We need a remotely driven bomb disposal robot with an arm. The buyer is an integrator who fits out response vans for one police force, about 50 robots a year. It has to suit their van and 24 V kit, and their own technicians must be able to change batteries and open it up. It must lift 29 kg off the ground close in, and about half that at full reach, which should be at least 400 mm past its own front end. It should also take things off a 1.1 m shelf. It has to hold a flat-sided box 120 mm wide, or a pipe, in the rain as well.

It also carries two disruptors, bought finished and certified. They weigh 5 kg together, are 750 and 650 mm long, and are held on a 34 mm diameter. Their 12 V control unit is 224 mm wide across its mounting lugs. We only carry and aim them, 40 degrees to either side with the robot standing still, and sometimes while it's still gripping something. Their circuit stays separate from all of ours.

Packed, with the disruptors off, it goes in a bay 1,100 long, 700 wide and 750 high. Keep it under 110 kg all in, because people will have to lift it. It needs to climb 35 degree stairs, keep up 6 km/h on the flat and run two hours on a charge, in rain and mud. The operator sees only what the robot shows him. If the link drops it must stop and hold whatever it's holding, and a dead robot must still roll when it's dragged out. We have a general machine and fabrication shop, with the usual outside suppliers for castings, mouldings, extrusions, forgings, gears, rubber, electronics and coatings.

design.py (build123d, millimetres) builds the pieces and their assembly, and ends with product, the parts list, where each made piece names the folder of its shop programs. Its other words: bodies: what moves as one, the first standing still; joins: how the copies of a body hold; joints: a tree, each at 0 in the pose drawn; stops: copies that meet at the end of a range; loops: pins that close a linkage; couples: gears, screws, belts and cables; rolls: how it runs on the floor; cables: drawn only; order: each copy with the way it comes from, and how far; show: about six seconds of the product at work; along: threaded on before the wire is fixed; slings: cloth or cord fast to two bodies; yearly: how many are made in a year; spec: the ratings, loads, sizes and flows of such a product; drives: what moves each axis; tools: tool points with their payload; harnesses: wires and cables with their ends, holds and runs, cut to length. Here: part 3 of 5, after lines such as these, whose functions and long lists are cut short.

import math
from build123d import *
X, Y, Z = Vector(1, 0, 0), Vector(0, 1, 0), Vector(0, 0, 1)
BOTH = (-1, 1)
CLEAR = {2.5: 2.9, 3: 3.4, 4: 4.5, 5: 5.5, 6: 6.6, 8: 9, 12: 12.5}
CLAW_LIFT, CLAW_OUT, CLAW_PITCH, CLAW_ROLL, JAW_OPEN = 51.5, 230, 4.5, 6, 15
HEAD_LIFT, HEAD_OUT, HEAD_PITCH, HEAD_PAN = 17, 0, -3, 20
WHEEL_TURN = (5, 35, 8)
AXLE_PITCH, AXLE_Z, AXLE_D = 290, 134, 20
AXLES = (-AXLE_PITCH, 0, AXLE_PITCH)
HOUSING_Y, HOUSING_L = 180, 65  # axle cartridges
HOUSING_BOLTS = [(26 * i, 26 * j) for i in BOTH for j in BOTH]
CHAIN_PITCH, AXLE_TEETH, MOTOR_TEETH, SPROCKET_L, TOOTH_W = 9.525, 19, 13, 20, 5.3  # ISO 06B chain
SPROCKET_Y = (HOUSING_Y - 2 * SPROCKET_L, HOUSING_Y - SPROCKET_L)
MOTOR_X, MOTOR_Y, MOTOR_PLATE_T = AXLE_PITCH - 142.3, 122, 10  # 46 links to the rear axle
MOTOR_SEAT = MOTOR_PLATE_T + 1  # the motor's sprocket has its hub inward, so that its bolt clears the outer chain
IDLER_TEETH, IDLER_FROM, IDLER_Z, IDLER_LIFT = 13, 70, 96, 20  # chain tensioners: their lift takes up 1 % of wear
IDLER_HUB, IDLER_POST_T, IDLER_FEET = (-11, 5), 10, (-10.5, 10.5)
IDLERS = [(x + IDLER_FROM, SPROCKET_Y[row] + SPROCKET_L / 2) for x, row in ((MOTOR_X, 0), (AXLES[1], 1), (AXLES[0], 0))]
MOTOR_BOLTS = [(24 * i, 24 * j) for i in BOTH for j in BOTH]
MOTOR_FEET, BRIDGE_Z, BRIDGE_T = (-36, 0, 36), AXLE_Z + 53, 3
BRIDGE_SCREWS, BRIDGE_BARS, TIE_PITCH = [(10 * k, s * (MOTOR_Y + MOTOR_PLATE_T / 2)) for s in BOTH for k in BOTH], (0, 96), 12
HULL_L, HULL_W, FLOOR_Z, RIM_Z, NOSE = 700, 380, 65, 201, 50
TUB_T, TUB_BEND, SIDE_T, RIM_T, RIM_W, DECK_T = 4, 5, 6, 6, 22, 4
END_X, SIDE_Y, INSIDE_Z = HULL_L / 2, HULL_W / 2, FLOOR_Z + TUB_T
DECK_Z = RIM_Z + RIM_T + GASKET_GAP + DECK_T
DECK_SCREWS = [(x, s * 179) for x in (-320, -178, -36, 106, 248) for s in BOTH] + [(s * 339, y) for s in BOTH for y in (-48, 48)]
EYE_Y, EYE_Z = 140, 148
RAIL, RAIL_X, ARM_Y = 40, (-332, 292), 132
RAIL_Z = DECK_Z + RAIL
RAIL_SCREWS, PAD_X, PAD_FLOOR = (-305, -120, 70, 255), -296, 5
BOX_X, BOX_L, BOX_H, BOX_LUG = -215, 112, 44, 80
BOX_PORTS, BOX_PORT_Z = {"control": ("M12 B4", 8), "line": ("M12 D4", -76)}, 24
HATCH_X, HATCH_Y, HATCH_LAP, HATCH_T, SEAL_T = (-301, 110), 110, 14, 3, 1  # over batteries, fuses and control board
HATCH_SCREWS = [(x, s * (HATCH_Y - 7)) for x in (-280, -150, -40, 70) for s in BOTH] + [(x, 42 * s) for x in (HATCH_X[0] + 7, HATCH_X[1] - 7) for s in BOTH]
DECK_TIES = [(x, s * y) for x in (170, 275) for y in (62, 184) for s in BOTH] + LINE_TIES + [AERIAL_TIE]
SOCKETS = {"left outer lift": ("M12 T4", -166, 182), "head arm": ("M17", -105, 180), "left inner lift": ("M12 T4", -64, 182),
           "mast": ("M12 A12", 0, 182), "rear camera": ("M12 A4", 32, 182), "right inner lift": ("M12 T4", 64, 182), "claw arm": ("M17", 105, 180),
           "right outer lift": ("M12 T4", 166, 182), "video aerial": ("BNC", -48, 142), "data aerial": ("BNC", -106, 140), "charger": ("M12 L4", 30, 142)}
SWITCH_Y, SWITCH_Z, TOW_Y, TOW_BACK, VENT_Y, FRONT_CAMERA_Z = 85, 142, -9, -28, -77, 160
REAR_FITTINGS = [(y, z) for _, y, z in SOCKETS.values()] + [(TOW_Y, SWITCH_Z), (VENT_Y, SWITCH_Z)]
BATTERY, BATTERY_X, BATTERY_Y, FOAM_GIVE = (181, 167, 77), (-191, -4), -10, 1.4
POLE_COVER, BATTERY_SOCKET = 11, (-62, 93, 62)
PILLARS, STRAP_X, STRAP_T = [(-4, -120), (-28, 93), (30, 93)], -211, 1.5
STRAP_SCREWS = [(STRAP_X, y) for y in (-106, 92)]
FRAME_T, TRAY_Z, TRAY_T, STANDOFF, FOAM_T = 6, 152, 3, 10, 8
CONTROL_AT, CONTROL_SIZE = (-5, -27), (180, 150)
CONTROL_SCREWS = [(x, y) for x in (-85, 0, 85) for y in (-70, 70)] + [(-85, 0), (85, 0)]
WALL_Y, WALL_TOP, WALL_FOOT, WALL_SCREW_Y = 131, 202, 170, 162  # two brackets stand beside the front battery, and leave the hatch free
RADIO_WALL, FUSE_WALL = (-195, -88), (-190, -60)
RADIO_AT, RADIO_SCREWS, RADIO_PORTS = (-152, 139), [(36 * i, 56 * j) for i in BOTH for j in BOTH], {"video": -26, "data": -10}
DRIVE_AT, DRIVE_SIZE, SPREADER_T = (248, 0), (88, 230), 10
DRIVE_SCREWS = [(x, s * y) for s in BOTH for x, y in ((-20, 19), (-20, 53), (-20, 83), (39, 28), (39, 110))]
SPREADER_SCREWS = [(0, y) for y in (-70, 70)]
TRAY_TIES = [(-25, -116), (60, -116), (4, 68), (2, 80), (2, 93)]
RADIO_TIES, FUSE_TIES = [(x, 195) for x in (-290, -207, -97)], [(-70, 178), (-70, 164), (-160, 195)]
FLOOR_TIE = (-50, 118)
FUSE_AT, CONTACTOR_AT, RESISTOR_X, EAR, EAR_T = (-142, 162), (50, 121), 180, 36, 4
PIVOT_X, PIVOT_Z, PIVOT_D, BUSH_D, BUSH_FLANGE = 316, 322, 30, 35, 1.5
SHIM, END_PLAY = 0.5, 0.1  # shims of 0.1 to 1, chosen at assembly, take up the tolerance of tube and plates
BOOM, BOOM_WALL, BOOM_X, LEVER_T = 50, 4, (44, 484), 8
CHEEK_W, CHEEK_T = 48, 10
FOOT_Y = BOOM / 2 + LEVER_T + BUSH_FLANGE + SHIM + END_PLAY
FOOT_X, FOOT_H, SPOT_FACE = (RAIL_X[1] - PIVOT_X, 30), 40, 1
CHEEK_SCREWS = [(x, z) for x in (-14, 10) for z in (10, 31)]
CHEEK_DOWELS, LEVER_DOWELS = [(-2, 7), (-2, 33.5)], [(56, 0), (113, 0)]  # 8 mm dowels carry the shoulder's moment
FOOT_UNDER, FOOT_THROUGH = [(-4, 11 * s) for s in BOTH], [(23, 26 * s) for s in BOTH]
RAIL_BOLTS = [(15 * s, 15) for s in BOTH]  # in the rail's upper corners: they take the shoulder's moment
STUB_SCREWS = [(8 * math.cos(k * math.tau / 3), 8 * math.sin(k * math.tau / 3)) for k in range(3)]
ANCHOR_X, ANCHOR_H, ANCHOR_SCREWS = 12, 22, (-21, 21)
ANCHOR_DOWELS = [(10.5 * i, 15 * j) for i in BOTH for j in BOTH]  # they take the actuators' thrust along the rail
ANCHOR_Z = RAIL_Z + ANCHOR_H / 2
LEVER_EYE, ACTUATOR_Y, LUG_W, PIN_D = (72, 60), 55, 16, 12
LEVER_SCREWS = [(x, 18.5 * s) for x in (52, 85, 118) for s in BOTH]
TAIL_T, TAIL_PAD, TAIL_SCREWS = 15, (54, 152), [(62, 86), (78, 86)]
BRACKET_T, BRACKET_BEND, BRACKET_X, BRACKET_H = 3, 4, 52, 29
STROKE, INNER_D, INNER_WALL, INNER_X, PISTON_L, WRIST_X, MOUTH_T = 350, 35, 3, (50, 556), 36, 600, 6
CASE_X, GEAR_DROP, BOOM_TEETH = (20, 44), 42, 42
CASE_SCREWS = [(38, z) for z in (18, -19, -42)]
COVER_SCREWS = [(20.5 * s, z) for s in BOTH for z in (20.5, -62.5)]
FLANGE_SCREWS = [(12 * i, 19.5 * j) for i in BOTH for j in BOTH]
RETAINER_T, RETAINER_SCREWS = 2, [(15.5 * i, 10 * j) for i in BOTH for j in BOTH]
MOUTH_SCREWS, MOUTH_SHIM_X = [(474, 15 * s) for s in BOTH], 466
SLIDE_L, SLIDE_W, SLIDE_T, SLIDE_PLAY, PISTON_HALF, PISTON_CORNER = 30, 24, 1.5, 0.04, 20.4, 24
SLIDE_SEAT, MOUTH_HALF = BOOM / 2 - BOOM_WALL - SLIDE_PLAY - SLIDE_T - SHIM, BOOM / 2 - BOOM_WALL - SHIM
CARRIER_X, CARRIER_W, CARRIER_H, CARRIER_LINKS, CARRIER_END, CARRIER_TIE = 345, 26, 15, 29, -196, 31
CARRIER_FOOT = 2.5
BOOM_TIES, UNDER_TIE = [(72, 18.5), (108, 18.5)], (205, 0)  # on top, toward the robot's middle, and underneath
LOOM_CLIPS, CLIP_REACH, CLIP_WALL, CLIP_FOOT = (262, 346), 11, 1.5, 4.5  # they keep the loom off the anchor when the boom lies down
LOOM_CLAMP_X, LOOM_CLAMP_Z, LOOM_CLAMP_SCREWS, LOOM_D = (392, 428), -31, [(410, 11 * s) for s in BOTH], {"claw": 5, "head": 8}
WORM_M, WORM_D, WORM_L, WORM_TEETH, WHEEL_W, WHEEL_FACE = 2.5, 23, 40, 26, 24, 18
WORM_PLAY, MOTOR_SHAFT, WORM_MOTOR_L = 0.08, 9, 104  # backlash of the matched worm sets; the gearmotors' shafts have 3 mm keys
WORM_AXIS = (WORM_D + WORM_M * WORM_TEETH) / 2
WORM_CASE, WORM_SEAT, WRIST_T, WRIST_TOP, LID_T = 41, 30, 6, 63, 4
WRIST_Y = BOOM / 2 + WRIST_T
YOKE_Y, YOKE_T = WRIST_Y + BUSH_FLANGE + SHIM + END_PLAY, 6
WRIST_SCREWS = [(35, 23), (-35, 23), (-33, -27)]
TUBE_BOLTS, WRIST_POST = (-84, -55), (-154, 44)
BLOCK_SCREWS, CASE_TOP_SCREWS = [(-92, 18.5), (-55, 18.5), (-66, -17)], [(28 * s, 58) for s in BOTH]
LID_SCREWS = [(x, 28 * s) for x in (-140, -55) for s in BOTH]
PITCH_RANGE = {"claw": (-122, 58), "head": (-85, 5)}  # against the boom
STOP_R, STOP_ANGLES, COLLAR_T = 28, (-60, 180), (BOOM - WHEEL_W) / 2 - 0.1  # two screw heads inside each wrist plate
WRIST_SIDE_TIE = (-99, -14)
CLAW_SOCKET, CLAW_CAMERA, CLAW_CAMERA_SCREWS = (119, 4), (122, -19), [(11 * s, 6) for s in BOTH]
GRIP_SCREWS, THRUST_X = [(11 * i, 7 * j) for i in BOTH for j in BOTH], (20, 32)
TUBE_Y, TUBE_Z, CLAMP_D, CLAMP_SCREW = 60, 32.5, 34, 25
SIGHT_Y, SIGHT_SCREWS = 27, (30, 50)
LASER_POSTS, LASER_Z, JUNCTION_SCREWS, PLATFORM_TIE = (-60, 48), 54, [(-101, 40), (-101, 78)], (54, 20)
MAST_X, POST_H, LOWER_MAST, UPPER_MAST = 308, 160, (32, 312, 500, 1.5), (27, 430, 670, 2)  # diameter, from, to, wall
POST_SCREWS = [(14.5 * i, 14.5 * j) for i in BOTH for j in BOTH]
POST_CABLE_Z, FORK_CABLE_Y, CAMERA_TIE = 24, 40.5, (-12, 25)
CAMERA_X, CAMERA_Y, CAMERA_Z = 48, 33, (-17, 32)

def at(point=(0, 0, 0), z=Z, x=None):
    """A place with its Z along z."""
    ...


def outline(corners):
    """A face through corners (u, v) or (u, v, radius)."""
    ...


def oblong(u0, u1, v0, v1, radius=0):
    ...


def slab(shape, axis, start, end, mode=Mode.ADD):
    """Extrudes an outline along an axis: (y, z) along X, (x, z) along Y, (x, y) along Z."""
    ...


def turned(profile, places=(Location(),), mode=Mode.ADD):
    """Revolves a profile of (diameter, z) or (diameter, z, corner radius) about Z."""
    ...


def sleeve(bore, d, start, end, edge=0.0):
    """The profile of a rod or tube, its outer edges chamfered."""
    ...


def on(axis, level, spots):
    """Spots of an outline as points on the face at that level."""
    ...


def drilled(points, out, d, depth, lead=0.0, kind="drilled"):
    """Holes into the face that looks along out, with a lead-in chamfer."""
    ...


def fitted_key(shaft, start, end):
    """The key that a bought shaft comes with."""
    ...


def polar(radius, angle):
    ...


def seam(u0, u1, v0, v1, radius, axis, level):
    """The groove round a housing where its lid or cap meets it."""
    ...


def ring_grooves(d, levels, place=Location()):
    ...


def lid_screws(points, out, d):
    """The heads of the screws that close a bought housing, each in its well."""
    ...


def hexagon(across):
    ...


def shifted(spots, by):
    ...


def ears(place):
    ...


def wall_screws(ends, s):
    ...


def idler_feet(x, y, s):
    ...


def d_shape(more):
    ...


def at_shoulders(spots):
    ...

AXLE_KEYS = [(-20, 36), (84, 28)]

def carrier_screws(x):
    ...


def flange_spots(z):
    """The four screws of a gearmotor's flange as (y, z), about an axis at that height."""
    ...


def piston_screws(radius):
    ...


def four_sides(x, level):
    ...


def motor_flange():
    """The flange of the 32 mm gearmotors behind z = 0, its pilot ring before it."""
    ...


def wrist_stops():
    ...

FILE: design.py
def make_drive_shaft():
    seat = MOTOR_SEAT
    with BuildPart() as shaft:
        turned([(0, -24.9), (20, -24.9), (20, seat), (15, seat), (15, seat + SPROCKET_L - 0.2), (0, seat + SPROCKET_L - 0.2)])
        fitted_key(15, seat + 1, seat + SPROCKET_L - 2)
        drilled([(0, 0, seat + SPROCKET_L)], Z, 8, 17)
    return shaft.part


def make_gearmotor_32(length):
    with BuildPart() as motor:
        motor_flange()
        turned([(0, -4), (32, -4), (32, 48 - length), (30, 47 - length), (30, 1 - length), (28, -length), (0, -length)])
        drilled([(0, 0, 0)], Z, MOTOR_SHAFT + 0.04, 20)
    return motor.part


def round_gearmotor(d, gear_length, length, screws):
    bore = MOTOR_SHAFT + 0.04
    turned([(0, -15), (bore, -15), (bore, 2), (13.9, 2), (13.9, 0), (d, 0), (d, -gear_length), (d - 1, -gear_length - 1), (d - 1, -length), (0, -length)])
    drilled(on(Z, 0, screws), Z, 3, 6.5)


def make_roll_motor():
    with BuildPart() as motor:
        round_gearmotor(28, 40, 74, [(11 * s, 0) for s in BOTH])
    return motor.part


def make_grip_motor():
    with BuildPart() as motor:
        round_gearmotor(32, 54, 86, GRIP_SCREWS)
    return motor.part


def make_camera_motor():
    with BuildPart() as motor:
        slab(oblong(-12, 12, -10, 10, 2), Z, -26, 0)
        drilled([(0, 0, 0)], Z, 6.06, 15)
        drilled([(9 * s, 0, 0) for s in BOTH], Z, 3, 6)
        drilled([(9 * s, 0, -26) for s in BOTH], -Z, 3, 6)
    return motor.part


def make_motor_shaft(d, inside, length, key):
    with BuildPart() as shaft:
        turned(sleeve(0, d - 0.03, 0.1 - inside, length, 0.3))
        fitted_key(d, length - key, length - 0.5)
    return shaft.part


def make_boom_motor_shaft():
    with BuildPart() as shaft:
        turned([(0, -19.9), (MOTOR_SHAFT, -19.9), (MOTOR_SHAFT, 0.2), (12, 0.2), (12, 8), (8, 8), (8, 18.8), (0, 18.8)])
        fitted_key(8, 9, 18)
        drilled([(0, 0, 18.8)], Z, 5, 10)
    return shaft.part


def make_lead_screw():
    with BuildPart() as screw:
        turned([(0, 25.2), (8, 25.2), (8, 36.2), (10, 36.2), (10, CASE_X[1]), (14, CASE_X[1]), (14, 47), (16, 48), (16, 444), (13, 446), (0, 446)])
        fitted_key(8, 26, 35)
        drilled([(0, 0, 25.2)], -Z, 5, 10)
    return screw.part


def make_lead_nut():
    with BuildPart() as nut:
        turned(sleeve(16.1, 28.8, INNER_X[0], INNER_X[0] + PISTON_L, 0.5), [at(z=X)])
        for point, way in piston_screws(14.5):
            drilled([point], way, 4, 5.6)
    return nut.part


def make_actuator_boot():
    with BuildPart() as boot:
        slab(oblong(-23, 23, -21, 44, 14), X, 19, 112)
        fillet(boot.edges().group_by(Axis.X)[0] + boot.edges().group_by(Axis.X)[-1], 7)
        slab(oblong(-23.8, 23.8, -21.8, 44.8, 14.8), X, 98, 102)  # the bead at the boot's seam
        turned([(0, 105), (40, 105), (40, 118), (36, 130), (0, 130)], [at(z=X)])
        slab([(-10.5, -10.5, 10.5), (24, -10.5), (24, 10.5), (-10.5, 10.5, 10.5)], Y, -LUG_W / 2, LUG_W / 2)
        drilled([(0, LUG_W / 2, 0)], Y, PIN_D + 0.05, LUG_W)
        drilled([(130, 0, 0)], X, 22.1, 85)
    return boot.part


def make_actuator_sleeve(d, start, end):
    with BuildPart() as tube:
        turned(sleeve(22.1, d, start, end, 0.5), [at(z=X)])
    return tube.part


def make_actuator_rod():
    with BuildPart() as rod:
        turned(sleeve(0, 22, -210, -14, 1), [at(z=X)])
        slab([(-16, -7), (-8, -10.5), (10.5, -10.5, 10.5), (10.5, 10.5, 10.5), (-8, 10.5), (-16, 7)], Y, -LUG_W / 2, LUG_W / 2)
        drilled([(0, LUG_W / 2, 0)], Y, PIN_D + 0.05, LUG_W)
    return rod.part


def carrier_line(out, bend_x, radius):
    """The middle line of a cable chain in its boom's frame: back along the boom, round the bend, forward to the wrist."""
    start = Vector(CARRIER_X, (BOOM + CARRIER_H) / 2)
    end, centre = Vector(WRIST_X + out + CARRIER_END, WRIST_TOP + LID_T + CARRIER_H / 2), Vector(bend_x, start.Y + radius)
    reach = end - centre
    leave = centre + polar(radius, math.atan2(reach.Y, reach.X) + math.acos(radius / reach.length))
    return Wire([Edge.make_line(start, centre - Y * radius), Edge.make_three_point_arc(centre - Y * radius, centre - X * radius, leave), Edge.make_line(leave, end)])


# The leads lie loose side by side in the chains. The stiffest, a screened pair 3.7 across, needs a radius of 28, and the links stop at 38
CLAW_CARRIER, HEAD_CARRIER = (CLAW_OUT, 298, 60), (HEAD_OUT, 145, 38)


def make_carrier(shape):
    line, half, high = carrier_line(*shape), CARRIER_W / 2, CARRIER_H / 2
    pins = [line @ (k / CARRIER_LINKS) for k in range(CARRIER_LINKS + 1)]
    links = [Pos((a + b) / 2) * Rot(0, 0, math.degrees(math.atan2((b - a).Y, (b - a).X))) for a, b in zip(pins, pins[1:])]
    with BuildSketch() as cheek:
        with Locations(links):
            add(outline([(-12, -2), (-8, -high), (8, -high), (12, -2), (12, 2), (8, high), (-8, high), (-12, 2)]))
        with Locations(pins[0], pins[-1]):
            add(outline([(-2, -high), (23, -high), (23, CARRIER_FOOT - high), (12, CARRIER_FOOT - high), (6, 5), (-2, 5)]))
    with BuildSketch() as bars:
        with Locations(links):
            with Locations((0, high - 0.75), (0, 0.75 - high)):
                Rectangle(11, 1.5)
        with Locations(pins[0], pins[-1]):
            add(outline(oblong(2, 23, -high, CARRIER_FOOT - high)))
    with BuildPart() as carrier:
        for s in BOTH:
            slab(cheek.sketch, Y, s * (half - 3), s * half)
        slab(bars.sketch, Y, -half, half)
        for end in (pins[0], pins[-1]):
            drilled(on(Z, end.Y - high, carrier_screws(end.X)), -Z, CLEAR[3], CARRIER_FOOT)
    return carrier.part


def make_loom_clamp(arm):
    with BuildPart() as clamp:
        slab([(LOOM_CLAMP_X[0], -BOOM / 2), *((x, -BOOM / 2 - 19, 5) for x in LOOM_CLAMP_X), (LOOM_CLAMP_X[1], -BOOM / 2)], Y, -17, 17)
        drilled([(LOOM_CLAMP_X[1], 0, LOOM_CLAMP_Z)], X, LOOM_D[arm], LOOM_CLAMP_X[1] - LOOM_CLAMP_X[0], 0.8)
        drilled(on(Z, -BOOM / 2 - 19, LOOM_CLAMP_SCREWS), -Z, CLEAR[4], 19)
        drilled(on(Z, -BOOM / 2 - 19, LOOM_CLAMP_SCREWS), -Z, 8, 6.5)
    return clamp.part


def make_loom_clip(arm):
    radius = LOOM_D[arm] / 2 + CLIP_WALL
    with BuildPart() as clip:
        with Locations((0, 0, -radius)):
            Cylinder(radius, 10, rotation=(0, 90, 0))
        slab([(-5, 0), (5, 0), (5, CLIP_REACH + 5, 4), (-5, CLIP_REACH + 5, 4)], Z, -CLIP_FOOT, 0)
        drilled([(5, 0, -radius)], X, LOOM_D[arm], 10)
        drilled([(0, CLIP_REACH, -CLIP_FOOT)], -Z, CLEAR[4], CLIP_FOOT)
    return clip.part


def make_battery():
    (length, width, height), (x, y, z) = BATTERY, BATTERY_SOCKET
    with BuildPart() as battery:  # lies on its side, its poles under a cover that carries the socket
        slab(oblong(-length / 2, length / 2, -width / 2, width / 2, 4), Z, 0, height)
        slab(oblong(-86, 86, 10, height, 3), Y, width / 2, width / 2 + POLE_COVER)
        slab(oblong(x - 19, x + 19, y - 9.5, y + 9.5, 1), Z, z - 34, z)
        slab(oblong(x - 21, x + 21, width / 2, width), Z, z, height, Mode.SUBTRACT)
        for s in BOTH:
            slab(oblong(45 * s, 65 * s, -60, 60), Z, height, height + STRAP_T)  # webbing handles
    return battery.part


def make_battery_strap():
    left, right, top = BATTERY_Y - BATTERY[1] / 2, BATTERY_Y + BATTERY[1] / 2 + POLE_COVER, BATTERY[2] - FRAME_T
    (_, first), (_, last) = STRAP_SCREWS
    with BuildPart() as strap:
        slab([(first - 7, 0), (left, 0), (left, top), (right, top), (right, 0), (last + 7, 0), (last + 7, STRAP_T), (right + STRAP_T, STRAP_T),
              (right + STRAP_T, top + STRAP_T, STRAP_T), (left - STRAP_T, top + STRAP_T, STRAP_T), (left - STRAP_T, STRAP_T), (first - 7, STRAP_T)], X, -12.5, 12.5)
        slab(oblong(-16, 16, -30, 10, 3), Z, top, top + 10)  # cam buckle
        drilled([(0, y, STRAP_T) for y in (first, last)], Z, CLEAR[4], STRAP_T)
    return strap.part


def eared_base():
    slab(oblong(-EAR - 6, EAR + 6, -9, 9, 4), Z, 0, EAR_T)
    drilled(on(Z, EAR_T, ears((0, 0))), Z, CLEAR[4], EAR_T)


def make_fuse_block():
    with BuildPart() as block:
        eared_base()
        slab(oblong(-30, 30, -17, 17, 3), Z, 0, 18)
        slab(oblong(-10, 10, -12, 12, 2), Z, 18, 28)
        turned(sleeve(0, 5, 18, 28), [Pos(21 * s, 0) for s in BOTH])
    return block.part


def make_brake_resistor():
    with BuildPart() as resistor:
        eared_base()
        slab(oblong(-30, 30, -15, 15, 2), Z, 0, 14)
    return resistor.part


def make_contactor():
    with BuildPart() as contactor:
        eared_base()
        turned(sleeve(0, 42, 0, 48, 1))
        turned(sleeve(0, 5, 48, 58), [Pos(11 * s, 0) for s in BOTH])
    return contactor.part


def make_master_switch():
    with BuildPart() as switch:
        slab(oblong(-26, 26, -16, 16, 6), Z, -26, 0)
        turned(sleeve(0, 22, 0, 12))
        slab(oblong(-3, 3, -10, 10, 2), Z, 12, 28)
        turned(sleeve(0, 5, -36, -26), [Pos(13 * s, 0) for s in BOTH])
        drilled([(20 * s, 0, 0) for s in BOTH], Z, 4, 9)
    return switch.part


def make_radio():
    with BuildPart() as radio:
        slab(oblong(-43, 43, -62, 62, 4), Z, 0, 2)
        slab(oblong(-43, 43, -49, 49, 4), Z, 2, 24)
        turned(sleeve(0, 6.3, 0, 8), [at((43, y, 14), X) for y in RADIO_PORTS.values()])
        drilled(on(Z, 2, RADIO_SCREWS), Z, CLEAR[3], 2)
    return radio.part


def make_payload_box():
    half = ARM_Y - RAIL / 2
    with BuildPart() as box:  # hangs between the rails, clear of the hatch
        slab(oblong(-BOX_L / 2, BOX_L / 2, 2 - half, half - 2, 9), Z, SEAL_T + HATCH_T + 1, BOX_H)
        chamfer(box.edges().group_by(Axis.Z)[-1], 2)
        seam(-BOX_L / 2, BOX_L / 2, 2 - half, half - 2, 9, Z, BOX_H - 6.4)
        lid_screws([((BOX_L / 2 - 9) * i, (half - 11) * j, BOX_H) for i in BOTH for j in BOTH], Z, 6)
        for s in BOTH:
            slab(oblong(-BOX_LUG - 10, BOX_LUG + 10, 9, 31, 3), Y, s * (half - 3), s * half)
            drilled([((BOX_LUG - 16) * k, s * half, RAIL / 2) for k in BOTH], Y * s, CLEAR[6], 3)
            for k in BOTH:  # open slots: it lifts off its slackened thumb screws
                slab(shifted(oblong(-3.3, 3.3, -RAIL / 2, 3.3, 3.3), (BOX_LUG * k, RAIL / 2)), Y, s * (half - 3), s * half, Mode.SUBTRACT)
        turned(sleeve(4, 22, BOX_H - 1, BOX_H + 4, 1), [Pos(-36, -68)])  # key switch
        for _, y in BOX_PORTS.values():
            slab(shifted(hexagon(18), (y, BOX_PORT_Z)), X, BOX_L / 2, BOX_L / 2 + 3)
            turned(sleeve(0, SOCKET_D["M12"], 3, SOCKET_MOUTH), [at((BOX_L / 2, y, BOX_PORT_Z), X)])
    return box.part


SOCKET_D, SOCKET_MOUTH, SOCKET_BACK = {"M12": 12, "M17": 17, "BNC": 11}, 14, -8
PLUG_SIZE = {"M12": (15, 36), "M17": (21, 44), "BNC": (14, 24)}
ELBOW_SIZE = {"M12": (11, 11, 28), "M17": (16, 14, 36), "BNC": (8, 10, 22)}


def shell_of(connector):
    return next(size for size in SOCKET_D if size in connector)


def panel_thread():
    slab(d_shape(0), Z, SOCKET_BACK, 0)


def make_socket(kind):
    with BuildPart() as socket:
        panel_thread()
        slab(hexagon(20), Z, 0, 3)
        turned(sleeve(0, SOCKET_D[kind], 3, SOCKET_MOUTH))
    return socket.part


def make_vent():
    with BuildPart() as vent:
        panel_thread()
        slab(hexagon(20), Z, 0, 3)
        turned(sleeve(0, 18, 2, 7, 1))
    return vent.part


def make_tow_switch():  # pulled and turned, it holds both brakes off by their cables, and its contact bars the drive
    with BuildPart() as switch:
        panel_thread()
        turned([(0, TOW_BACK), (13.5, TOW_BACK), (13.5, 0), (21, 0), (21, 3), (9, 3), (9, 10), (24, 12), (24, 17), (20, 19), (0, 19)])
    return switch.part


def plug_nut(kind, length):
    d, bore = PLUG_SIZE[kind][0], SOCKET_D[kind]
    turned([(bore, -9), (d, -9), (d, 3), (d - 2, 3), (d - 2, 5), (d - 0.5, 5), (d - 0.5, 0.6 * length), (0.6 * d, length), (0, length), (0, 0), (bore, 0)])


def make_plug(kind):
    with BuildPart() as plug:
        plug_nut(kind, PLUG_SIZE[kind][1])
    return plug.part


def make_dust_cap():
    with BuildPart() as cap:
        turned([(12, -9), (15, -9), (15, 2), (13, 3), (0, 3), (0, 0), (12, 0)])
    return cap.part


def make_angled_plug(kind):
    d, rise, length = ELBOW_SIZE[kind]
    with BuildPart() as plug:
        plug_nut(kind, rise + d / 2 + 2.5)
        turned([(0, 0), (d, 0), (d, length - 10), (d - 3, length), (0, length)], [at((0, 0, rise), X)])
    return plug.part


def lens(point, out, d):
    turned([(0, -1), (0.6 * d, -2), (d, 0), (0, 0)], [at(point, out)], Mode.SUBTRACT)


def make_front_camera():
    with BuildPart() as camera:
        panel_thread()
        turned(sleeve(0, 46, 0, 16, 1))
        lens((0, 0, 16), Z, 18)
        drilled([polar(16, k * math.tau / 8) + Z * 16 for k in range(8)], Z, 5, 1)  # lamps
    return camera.part


def make_claw_camera():
    with BuildPart() as camera:  # looks at the tips from under the jaws
        turned(sleeve(0, 9.95, SOCKET_BACK, 0))
        slab(oblong(-16, 16, -12, 11, 3), Z, 0, 4)
        slab(oblong(-13, 13, -42, 0, 3), Z, 0, 25)
        turned(sleeve(0, 21, 0, 48, 1), [at((0, -29, 13), X)])
        lens((48, -29, 13), X, 15)
        drilled(on(Z, 4, CLAW_CAMERA_SCREWS), Z, CLEAR[4], 4)
    return camera.part


def make_rear_camera():
    lean = Pos(12, 0, -22) * Rot(0, 30, 0)
    with BuildPart() as camera:
        turned([(0, -14), (20, -14), (20, 0), (12, 0), (12, 18), (0, 18)])
        with Locations(lean):
            Box(32, 30, 28)
        lens((lean * Pos(16, 0, 0)).position, Plane(lean).x_dir, 18)
    return camera.part


def make_sight_camera():
    with BuildPart() as camera:
        slab(oblong(24, 56, -7, 7, 2), Z, 0, 10)
        turned([(0, 18), (17, 18), (17, 112), (19, 114), (19, 148), (0, 148)], [at((0, 0, 12), X)])
        ring_grooves(19, (122, 141), at((0, 0, 12), X))
        lens((148, 0, 12), X, 14)
        drilled([(x, 0, 0) for x in SIGHT_SCREWS], -Z, 4, 9.5)
    return camera.part


def make_camera_module():
    with BuildPart() as camera:
        slab(oblong(16, 34, -17, 17, 2), Z, CAMERA_Z[0] + 4, 27)
        turned(sleeve(0, 20, 34, 42), [at((0, 0, 9), X)])
        lens((42, 0, 9), X, 16)
        drilled([(27, 10 * s, CAMERA_Z[0] + 4) for s in BOTH], -Z, 3, 6)
    return camera.part


def make_aerial(length, ribs=0):
    with BuildPart() as aerial:
        turned([(0, -18), (12, -18), (12, 0), (28, 0), (28, length, 2), (0, length)])
        ring_grooves(28, (8, length - 7))
        if ribs:
            drilled([polar(14.4, k * math.tau / ribs) + Z * (length - 10) for k in range(ribs)], Z, 2, length - 21)
    return aerial.part


def make_claw_slip_ring():
    with BuildPart() as stator:
        turned([(0, 0), (24, 0), (24, 7), (10.1, 7), (10.1, 2), (0, 2)])
        drilled([(9 * s, 0, 0) for s in BOTH], -Z, 3, 6)
    return stator.part


def make_mast_slip_ring():
    with BuildPart() as stator:
        turned([(0, -20), (12.4, -20), (12.4, 0), (17, 0), (17, 1), (6.1, 1), (6.1, -2), (8.1, -2), (8.1, -12), (0, -12)])
    return stator.part


def make_mast_slip_ring_rotor():
    with BuildPart() as rotor:
        turned([(0, 0), (8, 0), (8, 9.8), (6, 9.8), (6, 14), (0, 14)])
    return rotor.part


JUNCTION_X, JUNCTION_Y, JUNCTION_PORTS = (-133, -91), 18, {"M17": 22, "M12 A12": 59}


def make_junction_box():
    with BuildPart() as box:
        slab(oblong(*JUNCTION_X, 6, 88, 3), Y, 0, 32)
        seam(*JUNCTION_X, 6, 88, 3, Y, 28.5)
        for kind, z in JUNCTION_PORTS.items():
            turned(sleeve(0, SOCKET_D[shell_of(kind)], 0, 10), [at((JUNCTION_X[1], JUNCTION_Y, z), X)])
        drilled(on(Y, 32, JUNCTION_SCREWS), Y, CLEAR[4], 32)
        drilled(on(Y, 32, JUNCTION_SCREWS), Y, 8, 8)
    return box.part


def make_laser():
    with BuildPart() as laser:
        slab(oblong(-48, 0, LASER_Z - 34, LASER_Z + 14, 4), X, -92, 68)
        for x in (-84, 60):
            seam(-48, 0, LASER_Z - 34, LASER_Z + 14, 4, X, x)
        lens((68, -24, LASER_Z - 10), X, 30)
        drilled([(x + 6 * s, 0, LASER_Z) for x in LASER_POSTS for s in BOTH], Y, 4, 8)
    return laser.part


def knurl(d, top, length):
    drilled([polar(d / 2 + 0.4, k * math.tau / 48) + Z * top for k in range(48)], Z, 1.8, length)


def flats(across, start, end):
    slab(Face(Wire.make_circle(across), [outline(hexagon(across)).outer_wire()]), Z, start, end, Mode.SUBTRACT)


def make_long_payload():
    with BuildPart() as payload:
        turned([(0, 522), (18, 522), (18, 528), (26, 528), (26, 112), (CLAMP_D, 92), (CLAMP_D, -16), (42, -18), (42, -48), (38, -50), (38, -100), (54, -122), (54, -148),
                (44, -150), (47, -153), (47, -192), (41, -197), (18, -197), (18, -212), (6, -222), (0, -222)])
        drilled([polar(29, k * math.tau / 8) - Z * 105 for k in range(8)], Z, 11, 45)
        knurl(47, -151, 44)
        flats(39, -50, -16)
    return payload.part


def make_short_payload():
    with BuildPart() as payload:
        turned([(0, 425), (24, 425), (24, 60), (CLAMP_D, 45), (CLAMP_D, -16), (42, -18), (42, -60), (34, -62), (34, -88), (47, -92), (47, -134), (41, -138),
                (18, -138), (18, -154), (6, -162), (0, -162)])
        knurl(47, -90, 46)
        flats(39, -62, -16)
    return payload.part


def make_payload_nose():
    with BuildPart() as nose:
        turned([(0, 425), (30, 425), (34, 428), (34, 462), (28, 464), (28, 470), (34, 472), (34, 488), (30, 490), (18, 490), (18, 484), (0, 484)])
        slab(oblong(-8, 8, -25, -12, 2), Z, 428, 462)
        for way in (X, -X, Y):
            drilled([way * 17 + Z * z for z in (437, 453)], way, 9, 3)
    return nose.part


# ---------------------------------------------------------------- assembly, step by step

PLACES, BODIES, JOINS, JOINTS, COUPLES, LOOPS, STOPS, DRIVES, SLINGS = {}, {"frame": []}, [], [], [], [], [], [], []
NAMED = {}  # the copies that the wiring refers to


def rounded(vector):
    return [round(v, 4) + 0.0 for v in vector]


def point_in(frame, point=(0, 0, 0)):
    return rounded((frame * Pos(Vector(point))).position)


def way_in(frame, way):
    return rounded((frame * Pos(Vector(way).normalized())).position - frame.position)


def join(a, b, how):
    JOINS.append([a, b, how])


class Bench:
    """A group that is built up in order. Places and ways are given in its frame."""

    def __init__(self, name, body="frame", frame=Location()):
        self.name, self.body, self.frame, self.steps = name, body, frame, []

    def within(self, frame, body=None):
        """The same group, in another frame."""
        view = Bench(self.name, body or self.body, frame)
        view.steps = self.steps
        return view

    def step(self, names, way, travel, more):
        if "path" in more:
            more = {"path": [rounded(Vector(way_in(self.frame, move)) * move.length) for move in more["path"]]}
        elif self.steps and "in_place" not in more:
            more = {"from": way_in(self.frame, way), "travel": travel, **more}
        self.steps.append({"put": names, **more})

    def unit(self, parts, way=Z, travel=80, **more):
        """Puts several (piece, place, body) in one step."""
        names = []
        for piece, place, body in parts:
            PLACES.setdefault(piece, []).append(self.frame * place)
            names.append(f"{piece}-{len(PLACES[piece])}")
            BODIES.setdefault(body or self.body, []).append(names[-1])
        self.step(names, way, travel, more)
        return names

    def put(self, piece, place=Location(), way=Z, travel=80, body=None, **more):
        return self.unit([(piece, place, body)], way, travel, **more)[0]

    def each(self, piece, places, way=Z, travel=80, body=None):
        return self.unit([(piece, place, body) for place in places], way, travel)

    def screws(self, piece, points, out, body=None):
        return self.each(piece, [at(p, out) for p in points], out, int(piece.rpartition("x")[2]) + 6, body)

    def bearing(self, size, place, way, travel, inner_body, outer_body):
        return self.unit([(f"Bearing {size} inner", place, inner_body), (f"Bearing {size} outer", place, outer_body)], way, travel)

    def dowels(self, piece, points, out, holder):
        """Dowels of m6 are driven into reamed holes with retaining compound; both are drawn at their nominal size"""
        for dowel in self.each(piece, [at(p, out) for p in points], out, 36):
            join(dowel, holder, "press")

    def tie(self, name, point, out, along=X):
        NAMED[name] = self.put("Tie mount", at(point, out, along), out, 12)

    def take(self, group, way=Z, travel=100, **more):
        self.step(["@" + group.name], way, travel, more)
        self.steps.insert(-1, {"group": group.name, "steps": group.steps})


def joint(name, parent, child, frame, point, axis, span=None, kind="hinge", **more):
    JOINTS.append({"name": name, "type": kind, "on": parent, "moves": child, "at": point_in(frame, point), "axis": way_in(frame, axis), **({"range": span} if span else {}), **more})


def drive(name, motor, rated, peak, speed, **more):
    DRIVES.append({"joint": name, "by": list(motor), "rated": rated, "peak": peak, "speed": speed, **more})


def couple(follows, driver, between, **more):
    COUPLES.append({"follows": follows, "drive": driver, "between": between, **more})


SIDES = {"left": -1, "right": 1}
STATIONS = dict(zip(("front", "middle", "rear"), zip(AXLES, WHEEL_TURN)))


def axle_frame(side, station):
    """Z runs out along the axle from the robot's middle."""
    x, turn = STATIONS[station]
    return at((x, 0, AXLE_Z), Y * SIDES[side]) * Rot(0, 0, -SIDES[side] * (90 - turn))


def axle_joint(side, station):
    return f"{side} drive" if station == "rear" else f"{side} {station} wheel"


def fit_eared(bench, piece, place):
    view = bench.within(place)
    view.put(piece, travel=160)
    view.screws("Button screw M4x8", on(Z, EAR_T, ears((0, 0))), Z)

def build_hull(robot):
    hull = Bench("hull")  # TIG welded
    tub = hull.put("Hull tub")
    sides = [hull.put("Hull side", Rot(0, 0, 90 - 90 * s) * Pos(0, SIDE_Y, 0), Y * s) for s in BOTH]
    rim = hull.put("Hull rim", Pos(0, 0, RIM_Z))
    for a, b in [(tub, rim)] + [(side, other) for side in sides for other in (tub, rim)]:
        join(a, b, "weld")
    robot.take(hull)
    fit_eared(robot, "Brake resistor", Pos(RESISTOR_X, 0, INSIDE_Z) * Rot(0, 0, 90))  # on heat paste
    for s in BOTH:
        eyes = [(EYE_Y * k, EYE_Z) for k in BOTH]
        robot.each("Sealing washer", [at(p, X * s) for p in on(X, s * END_X, eyes)], X * s, 10)
        robot.each("Eye bolt", [at(p, X * s, Z) for p in on(X, s * (END_X + SEAL_T), eyes)], X * s, 30)
        robot.each("Lock nut M8", [at(p, -X * s) for p in on(X, s * (END_X - TUB_T), eyes)], -X * s, 20)
    NAMED["front camera"] = robot.put("Front camera", at((-END_X, 0, FRONT_CAMERA_Z), -X, -Y), -X, 30)
    for name, (kind, y, z) in SOCKETS.items():
        NAMED[name + " socket"] = robot.put("Socket " + kind, at((END_X, y, z), X), X, 30)
    robot.put("Vent", at((END_X, VENT_Y, SWITCH_Z), X), X, 30)
    robot.put("Tow switch", at((END_X, TOW_Y, SWITCH_Z), X), X, 40)
    for y, z in REAR_FITTINGS:  # each nut comes down through the hull's opening, and in under the rim
        robot.put("Panel nut", at((END_X - TUB_T, y, z), -X), path=[X * -40, Y * math.copysign(RIM_W, -y), Z * 90])
    robot.put("Panel nut", at((TUB_T - END_X, 0, FRONT_CAMERA_Z), X), path=[X * 40, Z * 90])
    robot.put("Master switch", at((END_X - TUB_T, SWITCH_Y, SWITCH_Z), X), -X, 60)
    robot.screws("Button screw M4x10", [(END_X, SWITCH_Y + 20 * s, SWITCH_Z) for s in BOTH], X)


def fit_idler(robot, name, x, y, s):
    face = IDLER_HUB[0]
    bench = Bench(name, frame=Pos(x, s * y, IDLER_Z) * Rot(0, 0, 90 - 90 * s))
    bench.put("Idler post", Pos(0, face, INSIDE_Z - IDLER_Z))
    _, sprocket = bench.unit([("Idler hub", at((0, face, 0), Y), None), ("Idler sprocket", at(z=Y), name)], Y, 30)
    bench.screws("Hex bolt M8x40", [(0, IDLER_HUB[1], 0)], Y)
    bench.put("End washer", at((0, face - IDLER_POST_T, 0), -Y), -Y, 20)
    bench.put("Lock nut M8", at((0, face - IDLER_POST_T - 2, 0), -Y), -Y, 20)
    robot.take(bench, path=[Z * 10, Y * -s * RIM_W, Z * 140])
    robot.screws("Sunk seal screw M5x16", idler_feet(x, y, s), -Z)
    joint(name, "frame", name, Location(), (x, s * y, IDLER_Z), -Y)
    return name, sprocket


def build_drive(robot, side):
    s, sprockets = SIDES[side], {}
    for station in STATIONS:
        body, frame = f"{side} {station} axle", axle_frame(side, station)
        square = at((STATIONS[station][0], 0, AXLE_Z), Y * s)
        cartridge = Bench(body + " cartridge", "frame", frame)
        housing = cartridge.within(square).put("Axle housing", Pos(0, 0, HOUSING_Y))
        outside = cartridge.bearing(6204, Pos(0, 0, HOUSING_Y + 42), Z, 40, body, "frame")
        cartridge.put("Bearing spacer", Pos(0, 0, HOUSING_Y + 14), -Z, 60, body)
        inside = cartridge.bearing(6204, Pos(0, 0, HOUSING_Y), -Z, 40, body, "frame")
        join(cartridge.put("Shaft seal", Pos(0, 0, HOUSING_Y + HOUSING_L - 7), Z, 30), housing, "press")
        axle = cartridge.put("Axle", Pos(0, 0, HOUSING_Y), Z, 120, body)
        for inner, outer in (inside, outside):
            join(inner, axle, "press")
            join(outer, housing, "press")
        view = robot.within(frame, body)
        view.take(cartridge, Z, 70)
        robot.within(square).screws("Cap screw M6x14", on(Z, SIDE_Y + 8, HOUSING_BOLTS), Z)
        view.put("Key 6x6x36", Pos(AXLE_D / 2 - 3.5, 0, HOUSING_Y + AXLE_KEYS[0][0]), path=[X * 16, Z * -50])
        sprockets[station, 1] = view.put("Axle spacer" if station == "front" else "Axle sprocket", Pos(0, 0, SPROCKET_Y[1]), -Z, 50)
        sprockets[station, 0] = view.put("Axle sprocket", Pos(0, 0, SPROCKET_Y[0]), -Z, 30)
        view.put("End washer", Pos(0, 0, SPROCKET_Y[0] - 2), -Z, 10)
        view.screws("Hex bolt M8x16", [(0, 0, SPROCKET_Y[0] - 2)], -Z)
        joint(axle_joint(side, station), "frame", body, Location(), point_in(frame, (0, 0, HOUSING_Y + 28)), -Y)
    idlers = [fit_idler(robot, f"{side} idler {k}", x, y, s) for k, (x, y) in enumerate(IDLERS, 1)]
    shaft, place = f"{side} motor shaft", at((MOTOR_X, s * MOTOR_Y, AXLE_Z), Y * s)
    mount = Bench(f"{side} motor")
    mount.put("Motor plate", Pos(MOTOR_X, s * MOTOR_Y, AXLE_Z) * Rot(0, 0, 90 - 90 * s))
    view, seat = mount.within(place), MOTOR_SEAT
    motor = view.unit([("Drive motor", Rot(0, 0, -90 * s), None), ("Drive motor shaft", Location(), shaft)], -Z, 50)
    view.screws("Button screw M6x20", on(Z, MOTOR_PLATE_T, MOTOR_BOLTS), Z)
    pinion = view.put("Motor sprocket", Pos(0, 0, seat), Z, 30, shaft)
    view.put("End washer", Pos(0, 0, seat + SPROCKET_L), Z, 10, shaft)
    view.screws("Hex bolt M8x16", [(0, 0, seat + SPROCKET_L + 2)], Z, shaft)
    robot.take(mount, Z, 160)
    robot.screws("Sunk seal screw M5x16", [(MOTOR_X + x, s * (MOTOR_Y + MOTOR_PLATE_T / 2), FLOOR_Z) for x in MOTOR_FEET], -Z)
    joint(f"{side} motor", "frame", shaft, Location(), place.position, -Y)
    chains = (("Motor chain", "rear", 0, f"{side} motor", pinion), ("Axle chain", "rear", 1, axle_joint(side, "middle"), sprockets["middle", 1]),
              ("Axle chain", "middle", 0, axle_joint(side, "front"), sprockets["front", 0]))
    for (piece, station, row, follows, wheel), (idles, idler) in zip(chains, idlers):
        chain = robot.put(piece, at((STATIONS[station][0], s * (SPROCKET_Y[row] + SPROCKET_L / 2), AXLE_Z), Y, -X), in_place="wound")
        couple(follows, axle_joint(side, station), [wheel, sprockets[station, row]], belt=chain)
        couple(idles, axle_joint(side, station), [idler, sprockets[station, row]], belt=chain, crossed=True)
    # 1.55 N m at 3200 rpm and 24 A, through 14:1 and 19:13 at 85 %: 7 km/h. Stairs of 40 degrees take 36 N m and 32 A, which the motor bears for 10 minutes
    drive(f"{side} drive", motor, 27, 56, 940, brake=True)
    NAMED[f"{side} drive"] = motor[0]


def build_walls(robot):
    for piece, ends, ties, s in (("Radio bracket", RADIO_WALL, RADIO_TIES, -1), ("Fuse bracket", FUSE_WALL, FUSE_TIES, 1)):
        wall = Bench(piece.lower())
        wall.put(piece)
        if s < 0:
            wall.put("Radio", at(on(Y, -WALL_Y, [RADIO_AT])[0], Y), Y)
            wall.screws("Button screw M3x5", on(Y, 2 - WALL_Y, shifted(RADIO_SCREWS, RADIO_AT)), Y)
        else:
            fit_eared(wall, "Fuse block", at(on(Y, WALL_Y, [FUSE_AT])[0], -Y))
        for spot, point in zip(ties, on(Y, s * WALL_Y, ties)):
            wall.tie(spot, point, -Y * s)
        robot.take(wall, path=[Z * 8, Y * -45 * s, Z * 150])
        robot.screws("Button screw M4x8", on(Z, INSIDE_Z + BRACKET_T, wall_screws(ends, s)), Z)


# To change the batteries: lift the payload box off, slide the hatch out, draw both plugs and open the buckle. The front pack lifts
# straight out, and the rear one slides forward and follows it. No board, bracket or other loom is moved.
def build_electrics(robot):
    robot.put("Battery frame", Pos(0, 0, INSIDE_Z), Z, 160)
    build_walls(robot)
    join(robot.put("Battery strip", Pos(sum(BATTERY_X) / 2, BATTERY_Y - BATTERY[1] / 2 + FOAM_GIVE, INSIDE_Z), Z, 160), "Hull tub-1", "glue")
    robot.each("Tray pillar", [Pos(p) for p in on(Z, INSIDE_Z + FRAME_T, PILLARS)], Z, 160)
    robot.screws("Sunk seal screw M5x20", on(Z, FLOOR_Z, PILLARS), -Z)
    driver = Bench("traction driver", frame=Pos(*DRIVE_AT, INSIDE_Z))
    driver.put("Heat spreader")
    driver.put("Thermal pad", Pos(0, 0, SPREADER_T))
    driver.put("Drive board", Pos(0, 0, SPREADER_T + 0.8))
    driver.screws("Button screw M3x10", on(Z, SPREADER_T + 2.4, DRIVE_SCREWS), Z)
    robot.take(driver, Z, 160)
    robot.screws("Sunk seal screw M4x12", on(Z, FLOOR_Z, shifted(SPREADER_SCREWS, DRIVE_AT)), -Z)
    fit_eared(robot, "Contactor", Pos(*CONTACTOR_AT, INSIDE_Z))
    robot.tie("floor tie", (*FLOOR_TIE, INSIDE_Z), Z)
    robot.put("Battery", Pos(BATTERY_X[0], BATTERY_Y, INSIDE_Z), Z, 160)
    rear = robot.put("Battery", Pos(BATTERY_X[1], BATTERY_Y, INSIDE_Z), Z, 160)
    join(robot.put("Battery pad", at(((sum(BATTERY_X) - FOAM_T) / 2, BATTERY_Y, INSIDE_Z + BATTERY[2] / 2), X, Z), Z, 160), rear, "glue")
    robot.put("Battery strap", Pos(STRAP_X, 0, INSIDE_Z + FRAME_T), Z, 160)
    robot.screws("Button screw M4x12", on(Z, INSIDE_Z + FRAME_T + STRAP_T, STRAP_SCREWS), Z)
    tray = Bench("tray", frame=Pos(0, 0, TRAY_Z))
    plate, posts = tray.put("Tray"), shifted(CONTROL_SCREWS, CONTROL_AT)
    for standoff in tray.each("Standoff", [Pos(*p) for p in posts], -Z, 20):
        join(standoff, plate, "press")
    join(tray.put("Battery pad", Pos(BATTERY_X[1], BATTERY_Y, -FOAM_T), -Z, 20), plate, "glue")
    tray.put("Control board", Pos(*CONTROL_AT, STANDOFF))
    tray.screws("Button screw M3x8", on(Z, STANDOFF + 1.6, posts), Z)
    for spot in TRAY_TIES:
        tray.tie(spot, (*spot, TRAY_T), Z)
    robot.put("Motor bridge", Pos(MOTOR_X, 0, BRIDGE_Z))
    robot.screws("Button screw M5x12", on(Z, BRIDGE_Z + BRIDGE_T, shifted(BRIDGE_SCREWS, (MOTOR_X, 0))), Z)
    robot.take(tray, Z, 90)
    robot.screws("Button screw M5x12", on(Z, TRAY_Z + TRAY_T, PILLARS), Z)


def fit_cheek(bench, arm, y, out):
    """A cheek with its stub pin, on the side of the foot that looks along out."""
    frame, rise = Pos(PIVOT_X, y, DECK_Z), PIVOT_Z - DECK_Z
    cheek, face = Bench(f"{arm} {'outer' if out * y > 0 else 'inner'} cheek", frame=frame), out * (FOOT_Y + CHEEK_T)
    plate = cheek.put("Cheek", Pos(0, min(face, out * FOOT_Y), 0))
    cheek.put("Stub pin", at((0, out * FOOT_Y, rise), -Y * out), -Y * out, 20)
    cheek.screws("Button screw M5x18", on(Y, face, shifted(STUB_SCREWS, (0, rise))), Y * out)
    cheek.put("Pivot shim", at((0, out * (FOOT_Y - END_PLAY / 2), rise), -Y * out), -Y * out, 20)
    view = bench.within(frame)
    view.take(cheek, Y * out, 30)
    view.dowels("Dowel 8x20", on(Y, out * (FOOT_Y - 10), CHEEK_DOWELS), Y * out, plate)
    view.screws("Button screw M8x20", on(Y, face, CHEEK_SCREWS), Y * out)


def fit_pad(bench, point):
    bench.put("Rest pad", Pos(point), Z, 20)
    bench.screws("Button screw M6x14", [Vector(point) + Z * PAD_FLOOR], Z)


ARMS = {"head": -1, "claw": 1}


def build_deck(robot):
    deck = Bench("deck")
    deck.put("Deck", Pos(0, 0, DECK_Z))
    for arm, s in ARMS.items():
        y, rail = s * ARM_Y, Bench(arm + " rail")
        rail.put("Rail", Pos(0, y, DECK_Z + RAIL / 2))
        rail.each("Slot nut M8", [Pos(ANCHOR_X + x, y, RAIL_Z) for x in ANCHOR_SCREWS], -X, 400)
        rail.each("Slot nut M6", [Pos(PAD_X, y, RAIL_Z)] + [at((x, y, DECK_Z), -Z) for x in RAIL_SCREWS]
                  + [at((BOX_X + BOX_LUG * k, y - s * RAIL / 2, DECK_Z + RAIL / 2), -Y * s) for k in BOTH], -X, 620)
        anchor = rail.put("Anchor", Pos(ANCHOR_X, y, RAIL_Z))
        rail.dowels("Dowel 4x24", on(Z, RAIL_Z - 6.5, shifted(ANCHOR_DOWELS, (ANCHOR_X, y))), Z, anchor)
        rail.screws("Cap screw M8x25", [(ANCHOR_X + x, y, RAIL_Z + ANCHOR_H - 8.5) for x in ANCHOR_SCREWS], Z)
        rail.put("Anchor pin", at((ANCHOR_X, y, ANCHOR_Z), Y), Y, 130)
        rail.screws("Set screw M5x5", [(ANCHOR_X, y, ANCHOR_Z + (PIN_D - 0.05) / 2 + 5)], Z)
        fit_pad(rail, (PAD_X, y, RAIL_Z))
        rear = rail.within(Pos(PIVOT_X, y, DECK_Z))
        rear.put("Shoulder foot", way=X)
        rear.screws("Cap screw M6x65", on(X, FOOT_X[1], shifted(RAIL_BOLTS, (0, RAIL / 2))), X)
        rear.put("Tail bracket", way=X)
        rear.screws("Cap screw M5x25", [(FOOT_X[1] + 15, 0, 33)], X)
        rear.screws("Cap screw M8x80", [(FOOT_X[1] + 15, 0, RAIL / 2)], X)
        fit_pad(rear, (TAIL_PAD[0], 0, TAIL_PAD[1]))
        fit_cheek(rail, arm, y, -s)
        deck.take(rail)
        deck.screws("Button seal screw M6x16", on(Z, DECK_Z - DECK_T, [(x, y) for x in RAIL_SCREWS] + shifted(FOOT_UNDER, (PIVOT_X, y))), -Z)
    mast_post = deck.put("Mast post", Pos(MAST_X, 0, DECK_Z))
    join(deck.put("Post grommet", at((MAST_X + 16, 0, DECK_Z + POST_CABLE_Z), X), X, 20), mast_post, "press")
    deck.screws("Button seal screw M5x12", on(Z, DECK_Z - DECK_T, shifted(POST_SCREWS, (MAST_X, 0))), -Z)
    deck.put("Hatch gasket", Pos(0, 0, DECK_Z), path=[Z * 2, X * -470])
    deck.put("Hatch", Pos(0, 0, DECK_Z + SEAL_T), path=[Z * 5, X * -470])  # it slides out forward, under the anchors
    deck.screws("Sunk seal screw M4x8", on(Z, DECK_Z + SEAL_T + HATCH_T, HATCH_SCREWS), Z)
    deck.put("Payload box", Pos(BOX_X, 0, DECK_Z))
    for s in BOTH:
        deck.screws("Thumb screw M6x12", [(BOX_X + BOX_LUG * k, s * (ARM_Y - RAIL / 2 - 3), DECK_Z + RAIL / 2) for k in BOTH], -Y * s)
    for spot in DECK_TIES:
        deck.tie(spot, (*spot, DECK_Z), Z)
    robot.put("Deck gasket", Pos(0, 0, RIM_Z + RIM_T))
    robot.each("Shim ring", [Pos(p) for p in on(Z, RIM_Z + RIM_T, DECK_SCREWS + at_shoulders(FOOT_THROUGH))], Z, 10)
    robot.take(deck)  # with these screws out and the rear plugs drawn, it lifts off with arms and mast, and lays the inside open
    robot.screws("Button screw M5x12", on(Z, DECK_Z, DECK_SCREWS), Z)
    robot.screws("Cap screw M6x50", on(Z, DECK_Z + FOOT_H - SPOT_FACE, at_shoulders(FOOT_THROUGH)), Z)


def build_telescope(arm, frame, out):
    boom, inner, screw_body, shaft_body = (f"{arm} {part}" for part in ("boom", "inner boom", "lead screw", "boom motor shaft"))
    bench, down = Bench(arm + " arm", boom, frame), lambda x, z=0, way=X: at((x, 0, z), way, -Z)
    case = bench.put("Gear case")
    rings = bench.bearing(6000, down(CASE_X[1] - 8), X, 20, screw_body, boom)
    bench.put("Bearing retainer", Pos(CASE_X[1], 0, 0), X, 20)
    bench.screws("Button screw M4x8", on(X, CASE_X[1] + RETAINER_T, RETAINER_SCREWS), X)
    screw = bench.put("Lead screw", down(0), X, 30, screw_body)
    join(rings[0], screw, "press")
    join(rings[1], case, "press")
    face, half = down(CASE_X[1], -GEAR_DROP, -X), 180 / BOOM_TEETH
    motor = bench.unit([("Boom motor", face, None), ("Boom motor shaft", face * Rot(0, 0, -half), shaft_body)], X, 30)
    bench.screws("Cap screw M4x10", on(X, CASE_X[1] + 4, flange_spots(-GEAR_DROP)), X)
    gears = []
    for z, turn, body in ((-GEAR_DROP, half, shaft_body), (0, 0, screw_body)):
        gears.append(bench.put("Boom gear", down(25, z) * Rot(0, 0, turn), -X, 30, body))
        bench.screws("Button screw M5x8", [(25, 0, z)], -X, body)
    bench.put("Gear cover", Pos(CASE_X[0], 0, 0), -X)
    bench.screws("Button screw M3x8", on(X, CASE_X[0] - 2, COVER_SCREWS), -X)
    slider = Bench(inner, inner, frame * Pos(out, 0, 0))
    tube = slider.put("Inner boom")
    nut, piston = slider.put("Lead nut", way=-X), slider.put("Piston", way=-X)
    join(piston, tube, "glue")
    for point, way in piston_screws(PISTON_CORNER):
        slider.screws("Sunk screw M4x14", [point], way)
    for place, way in four_sides(INNER_X[0] + PISTON_L / 2, SLIDE_SEAT):
        slider.put("Slide shim", place, way, 20)
        slider.put("Slide pad", place * Pos(0, 0, SHIM), way, 20)
    bench.take(slider, X, 420)
    bench.put("Outer boom", way=X, travel=540 + out)
    shimmed = Bench(arm + " mouth", boom, frame)
    mouth = shimmed.put("Mouth bearing")
    for place, way in four_sides(MOUTH_SHIM_X, MOUTH_HALF):
        join(shimmed.put("Slide shim", place, way, 20), mouth, "glue")
    bench.take(shimmed, X, 140 + out)
    for s in BOTH:
        bench.screws("Button screw M4x10", on(Y, s * BOOM / 2, MOUTH_SCREWS), Y * s)
        lever, face_y = Bench(f"{arm} lever {BOTH.index(s) + 1}", boom, frame), s * (BOOM / 2 + LEVER_T)
        plate = lever.put("Lever", Pos(0, min(face_y, s * BOOM / 2), 0))
        join(lever.put("Pivot bush", at((0, face_y, 0), Y * s), Y * s, 20), plate, "press")
        bench.take(lever, Y * s, 60)
        bench.dowels("Dowel 8x12", on(Y, s * (BOOM / 2 - BOOM_WALL + 0.2), LEVER_DOWELS), Y * s, plate)
        bench.screws("Button screw M4x12", on(Y, face_y, LEVER_SCREWS), Y * s)
        bench.screws("Button screw M5x16", on(Y, face_y, CASE_SCREWS), Y * s)
        if s < 0:
            bench.put("Lever pin", at((LEVER_EYE[0], 0, LEVER_EYE[1]), Y), Y, 60)
    for k, (x, y) in enumerate(BOOM_TIES):
        bench.tie(f"{arm} boom tie {k}", (x, ARMS[arm] * y, BOOM / 2), Z)
    name = arm + " telescope"
    joint(name, boom, inner, frame, (BOOM_X[1], 0, 0), X, [-out, STROKE - out], "slide")
    joint(arm + " screw", boom, screw_body, frame, (40, 0, 0), X)
    joint(arm + " boom motor", boom, shaft_body, frame, face.position, X)
    couple(arm + " screw", name, [screw, nut], ratio=-360 / 4, unit=True)
    couple(arm + " boom motor", arm + " screw", gears, ratio=-1)
    drive(name, motor, 920, 1150, 19)  # 1.5 N m (1.85 peak) at 290 rpm on a Tr16x4 of 40 %, which locks itself
    STOPS.append({"joint": name, "at": STROKE - out, "between": [piston, mouth]})
    NAMED[arm + " boom motor"] = motor[0]
    return bench, mouth


# Rated and peak N m: 2.75 N m an ampere at the gearmotor, through a 26:1 worm of 56 %; the drivers limit them to 3.6, 1.4 and 0.9 A.
# Without power the lock on the gearmotor's shaft holds the worm.
WORM_TORQUE = {"wrist pitch": (116, 144), "head tilt": (44, 56), "head pan": (32, 36)}


def fit_worm(bench, name, case, wheel, place, angle):
    """Screws a worm into mesh, then its bearings, cap and gearmotor. The place's X points at the wheel."""
    body, spin = name + " worm", place * Rot(0, 0, WORM_TEETH * angle)
    worm = bench.put("Worm", spin, -X, 85, body, lead=round(math.pi * WORM_M, 4), at=point_in(bench.frame, place.position))
    for s in BOTH:
        inner, outer = bench.bearing(7002, at(place.position + X * s * WORM_SEAT, X * s), X * s, 20, body, None)
        join(inner, worm, "press")
        join(outer, case, "press")
    face, cap = (at(place.position - X * s * WORM_CASE, X * s, Z) for s in (1, -1))
    bench.put("Worm cap", cap, X, 20)
    motor = bench.unit([("Worm motor", face, None), ("Worm motor shaft", spin * Pos(0, 0, -WORM_CASE), body)], -X, 30)
    for flange, way in ((face, -X), (cap, X)):
        bench.screws("Button screw M4x10", [point_in(flange, p) for p in on(Z, -4, FLANGE_SCREWS)], way)
    joint(body, bench.body, body, bench.frame, place.position, X)
    couple(body, name, [worm, wheel], ratio=WORM_TEETH)
    drive(name, motor, *WORM_TORQUE[name], 10)
    NAMED[name + " motor"] = motor[0]


def build_wrist(bench, arm, name, frame, angle, mouth):
    inner, output = arm + " inner boom", arm + " yoke"
    stage = Bench(arm + " worm stage", inner, frame)
    case = stage.put("Worm case")
    shaft = Bench(arm + " wrist shaft", output, frame * Rot(0, -angle, 0) * at(z=-Y, x=Z))
    NAMED[output] = shaft.put("Wrist shaft")
    shaft.put("Key 8x7x45", Pos(PIVOT_D / 2 - 4, 0, 0), X, 20)
    wheel = shaft.put("Worm wheel")
    for s in (1, -1):
        collar = shaft.put(arm.capitalize() + " stop collar", Pos(0, 0, (s * (WHEEL_W + COLLAR_T) - COLLAR_T) / 2), Z * s, 40)
    for s, piece in ((-1, "Right wrist plate"), (1, "Left wrist plate")):
        side = Bench(f"{arm} {piece.lower()}", inner, frame)
        plate = side.put(piece, Pos(0, s * BOOM / 2, 0))
        join(side.put("Pivot bush", at((0, s * WRIST_Y, 0), Y * s), Y * s, 20), plate, "press")
        stops = side.screws("Cap screw M6x6", on(Y, s * BOOM / 2, wrist_stops()), -Y * s)
        stage.take(side, Y * s, 30)
        stage.screws("Sunk screw M5x16", on(Y, s * WRIST_Y, WRIST_SCREWS), Y * s)
        if s < 0:
            stage.take(shaft, Y, 80)
    fit_worm(stage, name, case, wheel, at((0, 0, WORM_AXIS), X, -Z), angle)
    stage.put("Wrist post", at((WRIST_POST[0], -BOOM / 2, WRIST_POST[1]), Y), Z, 40)
    for s in BOTH:
        stage.screws("Button screw M5x16", on(Y, s * WRIST_Y, [WRIST_POST]), Y * s)
    stage.put("Wrist lid", Pos(0, 0, WRIST_TOP))
    stage.screws("Button screw M3x10", on(Z, WRIST_TOP + LID_T, LID_SCREWS), Z)
    stage.tie(arm + " side tie", on(Y, WRIST_Y, [WRIST_SIDE_TIE])[0], Y)
    if arm == "head":
        stage.tie("line side tie", on(Y, -WRIST_Y, [WRIST_SIDE_TIE])[0], -Y)
    for s in BOTH:
        stage.put("Pivot shim", at((0, s * (YOKE_Y - END_PLAY / 2), 0), -Y * s), Y * s, 10, output)
    view = bench.within(frame, inner)
    block = view.put("Tube block", way=X, travel=90)
    view.take(stage, X, 150)
    view.screws("Button screw M8x75", [(x, WRIST_Y, 0) for x in TUBE_BOLTS], Y)
    view.each("Lock nut M8", [at((x, -WRIST_Y, 0), -Y) for x in TUBE_BOLTS], -Y, 25)
    for s in BOTH:
        view.screws("Button screw M3x10", on(Y, s * WRIST_Y, BLOCK_SCREWS + CASE_TOP_SCREWS), Y * s)
    joint(name, inner, output, frame, (0, 0, 0), -Y, [end - angle for end in PITCH_RANGE[arm]])
    STOPS.append({"joint": arm + " telescope", "at": STOPS[-1]["at"] - STROKE, "between": [block, mouth]})
    STOPS.extend({"joint": name, "at": end - angle, "between": [collar, stop]} for end, stop in zip(PITCH_RANGE[arm], stops))


def fit_yokes(bench, piece, screws):
    for s in BOTH:
        face = s * (YOKE_Y + YOKE_T)
        bench.put(piece, Pos(0, min(face, s * YOKE_Y), 0), Y * s, 30)
        bench.screws("Button screw M5x14", on(Y, face, screws), Y * s)
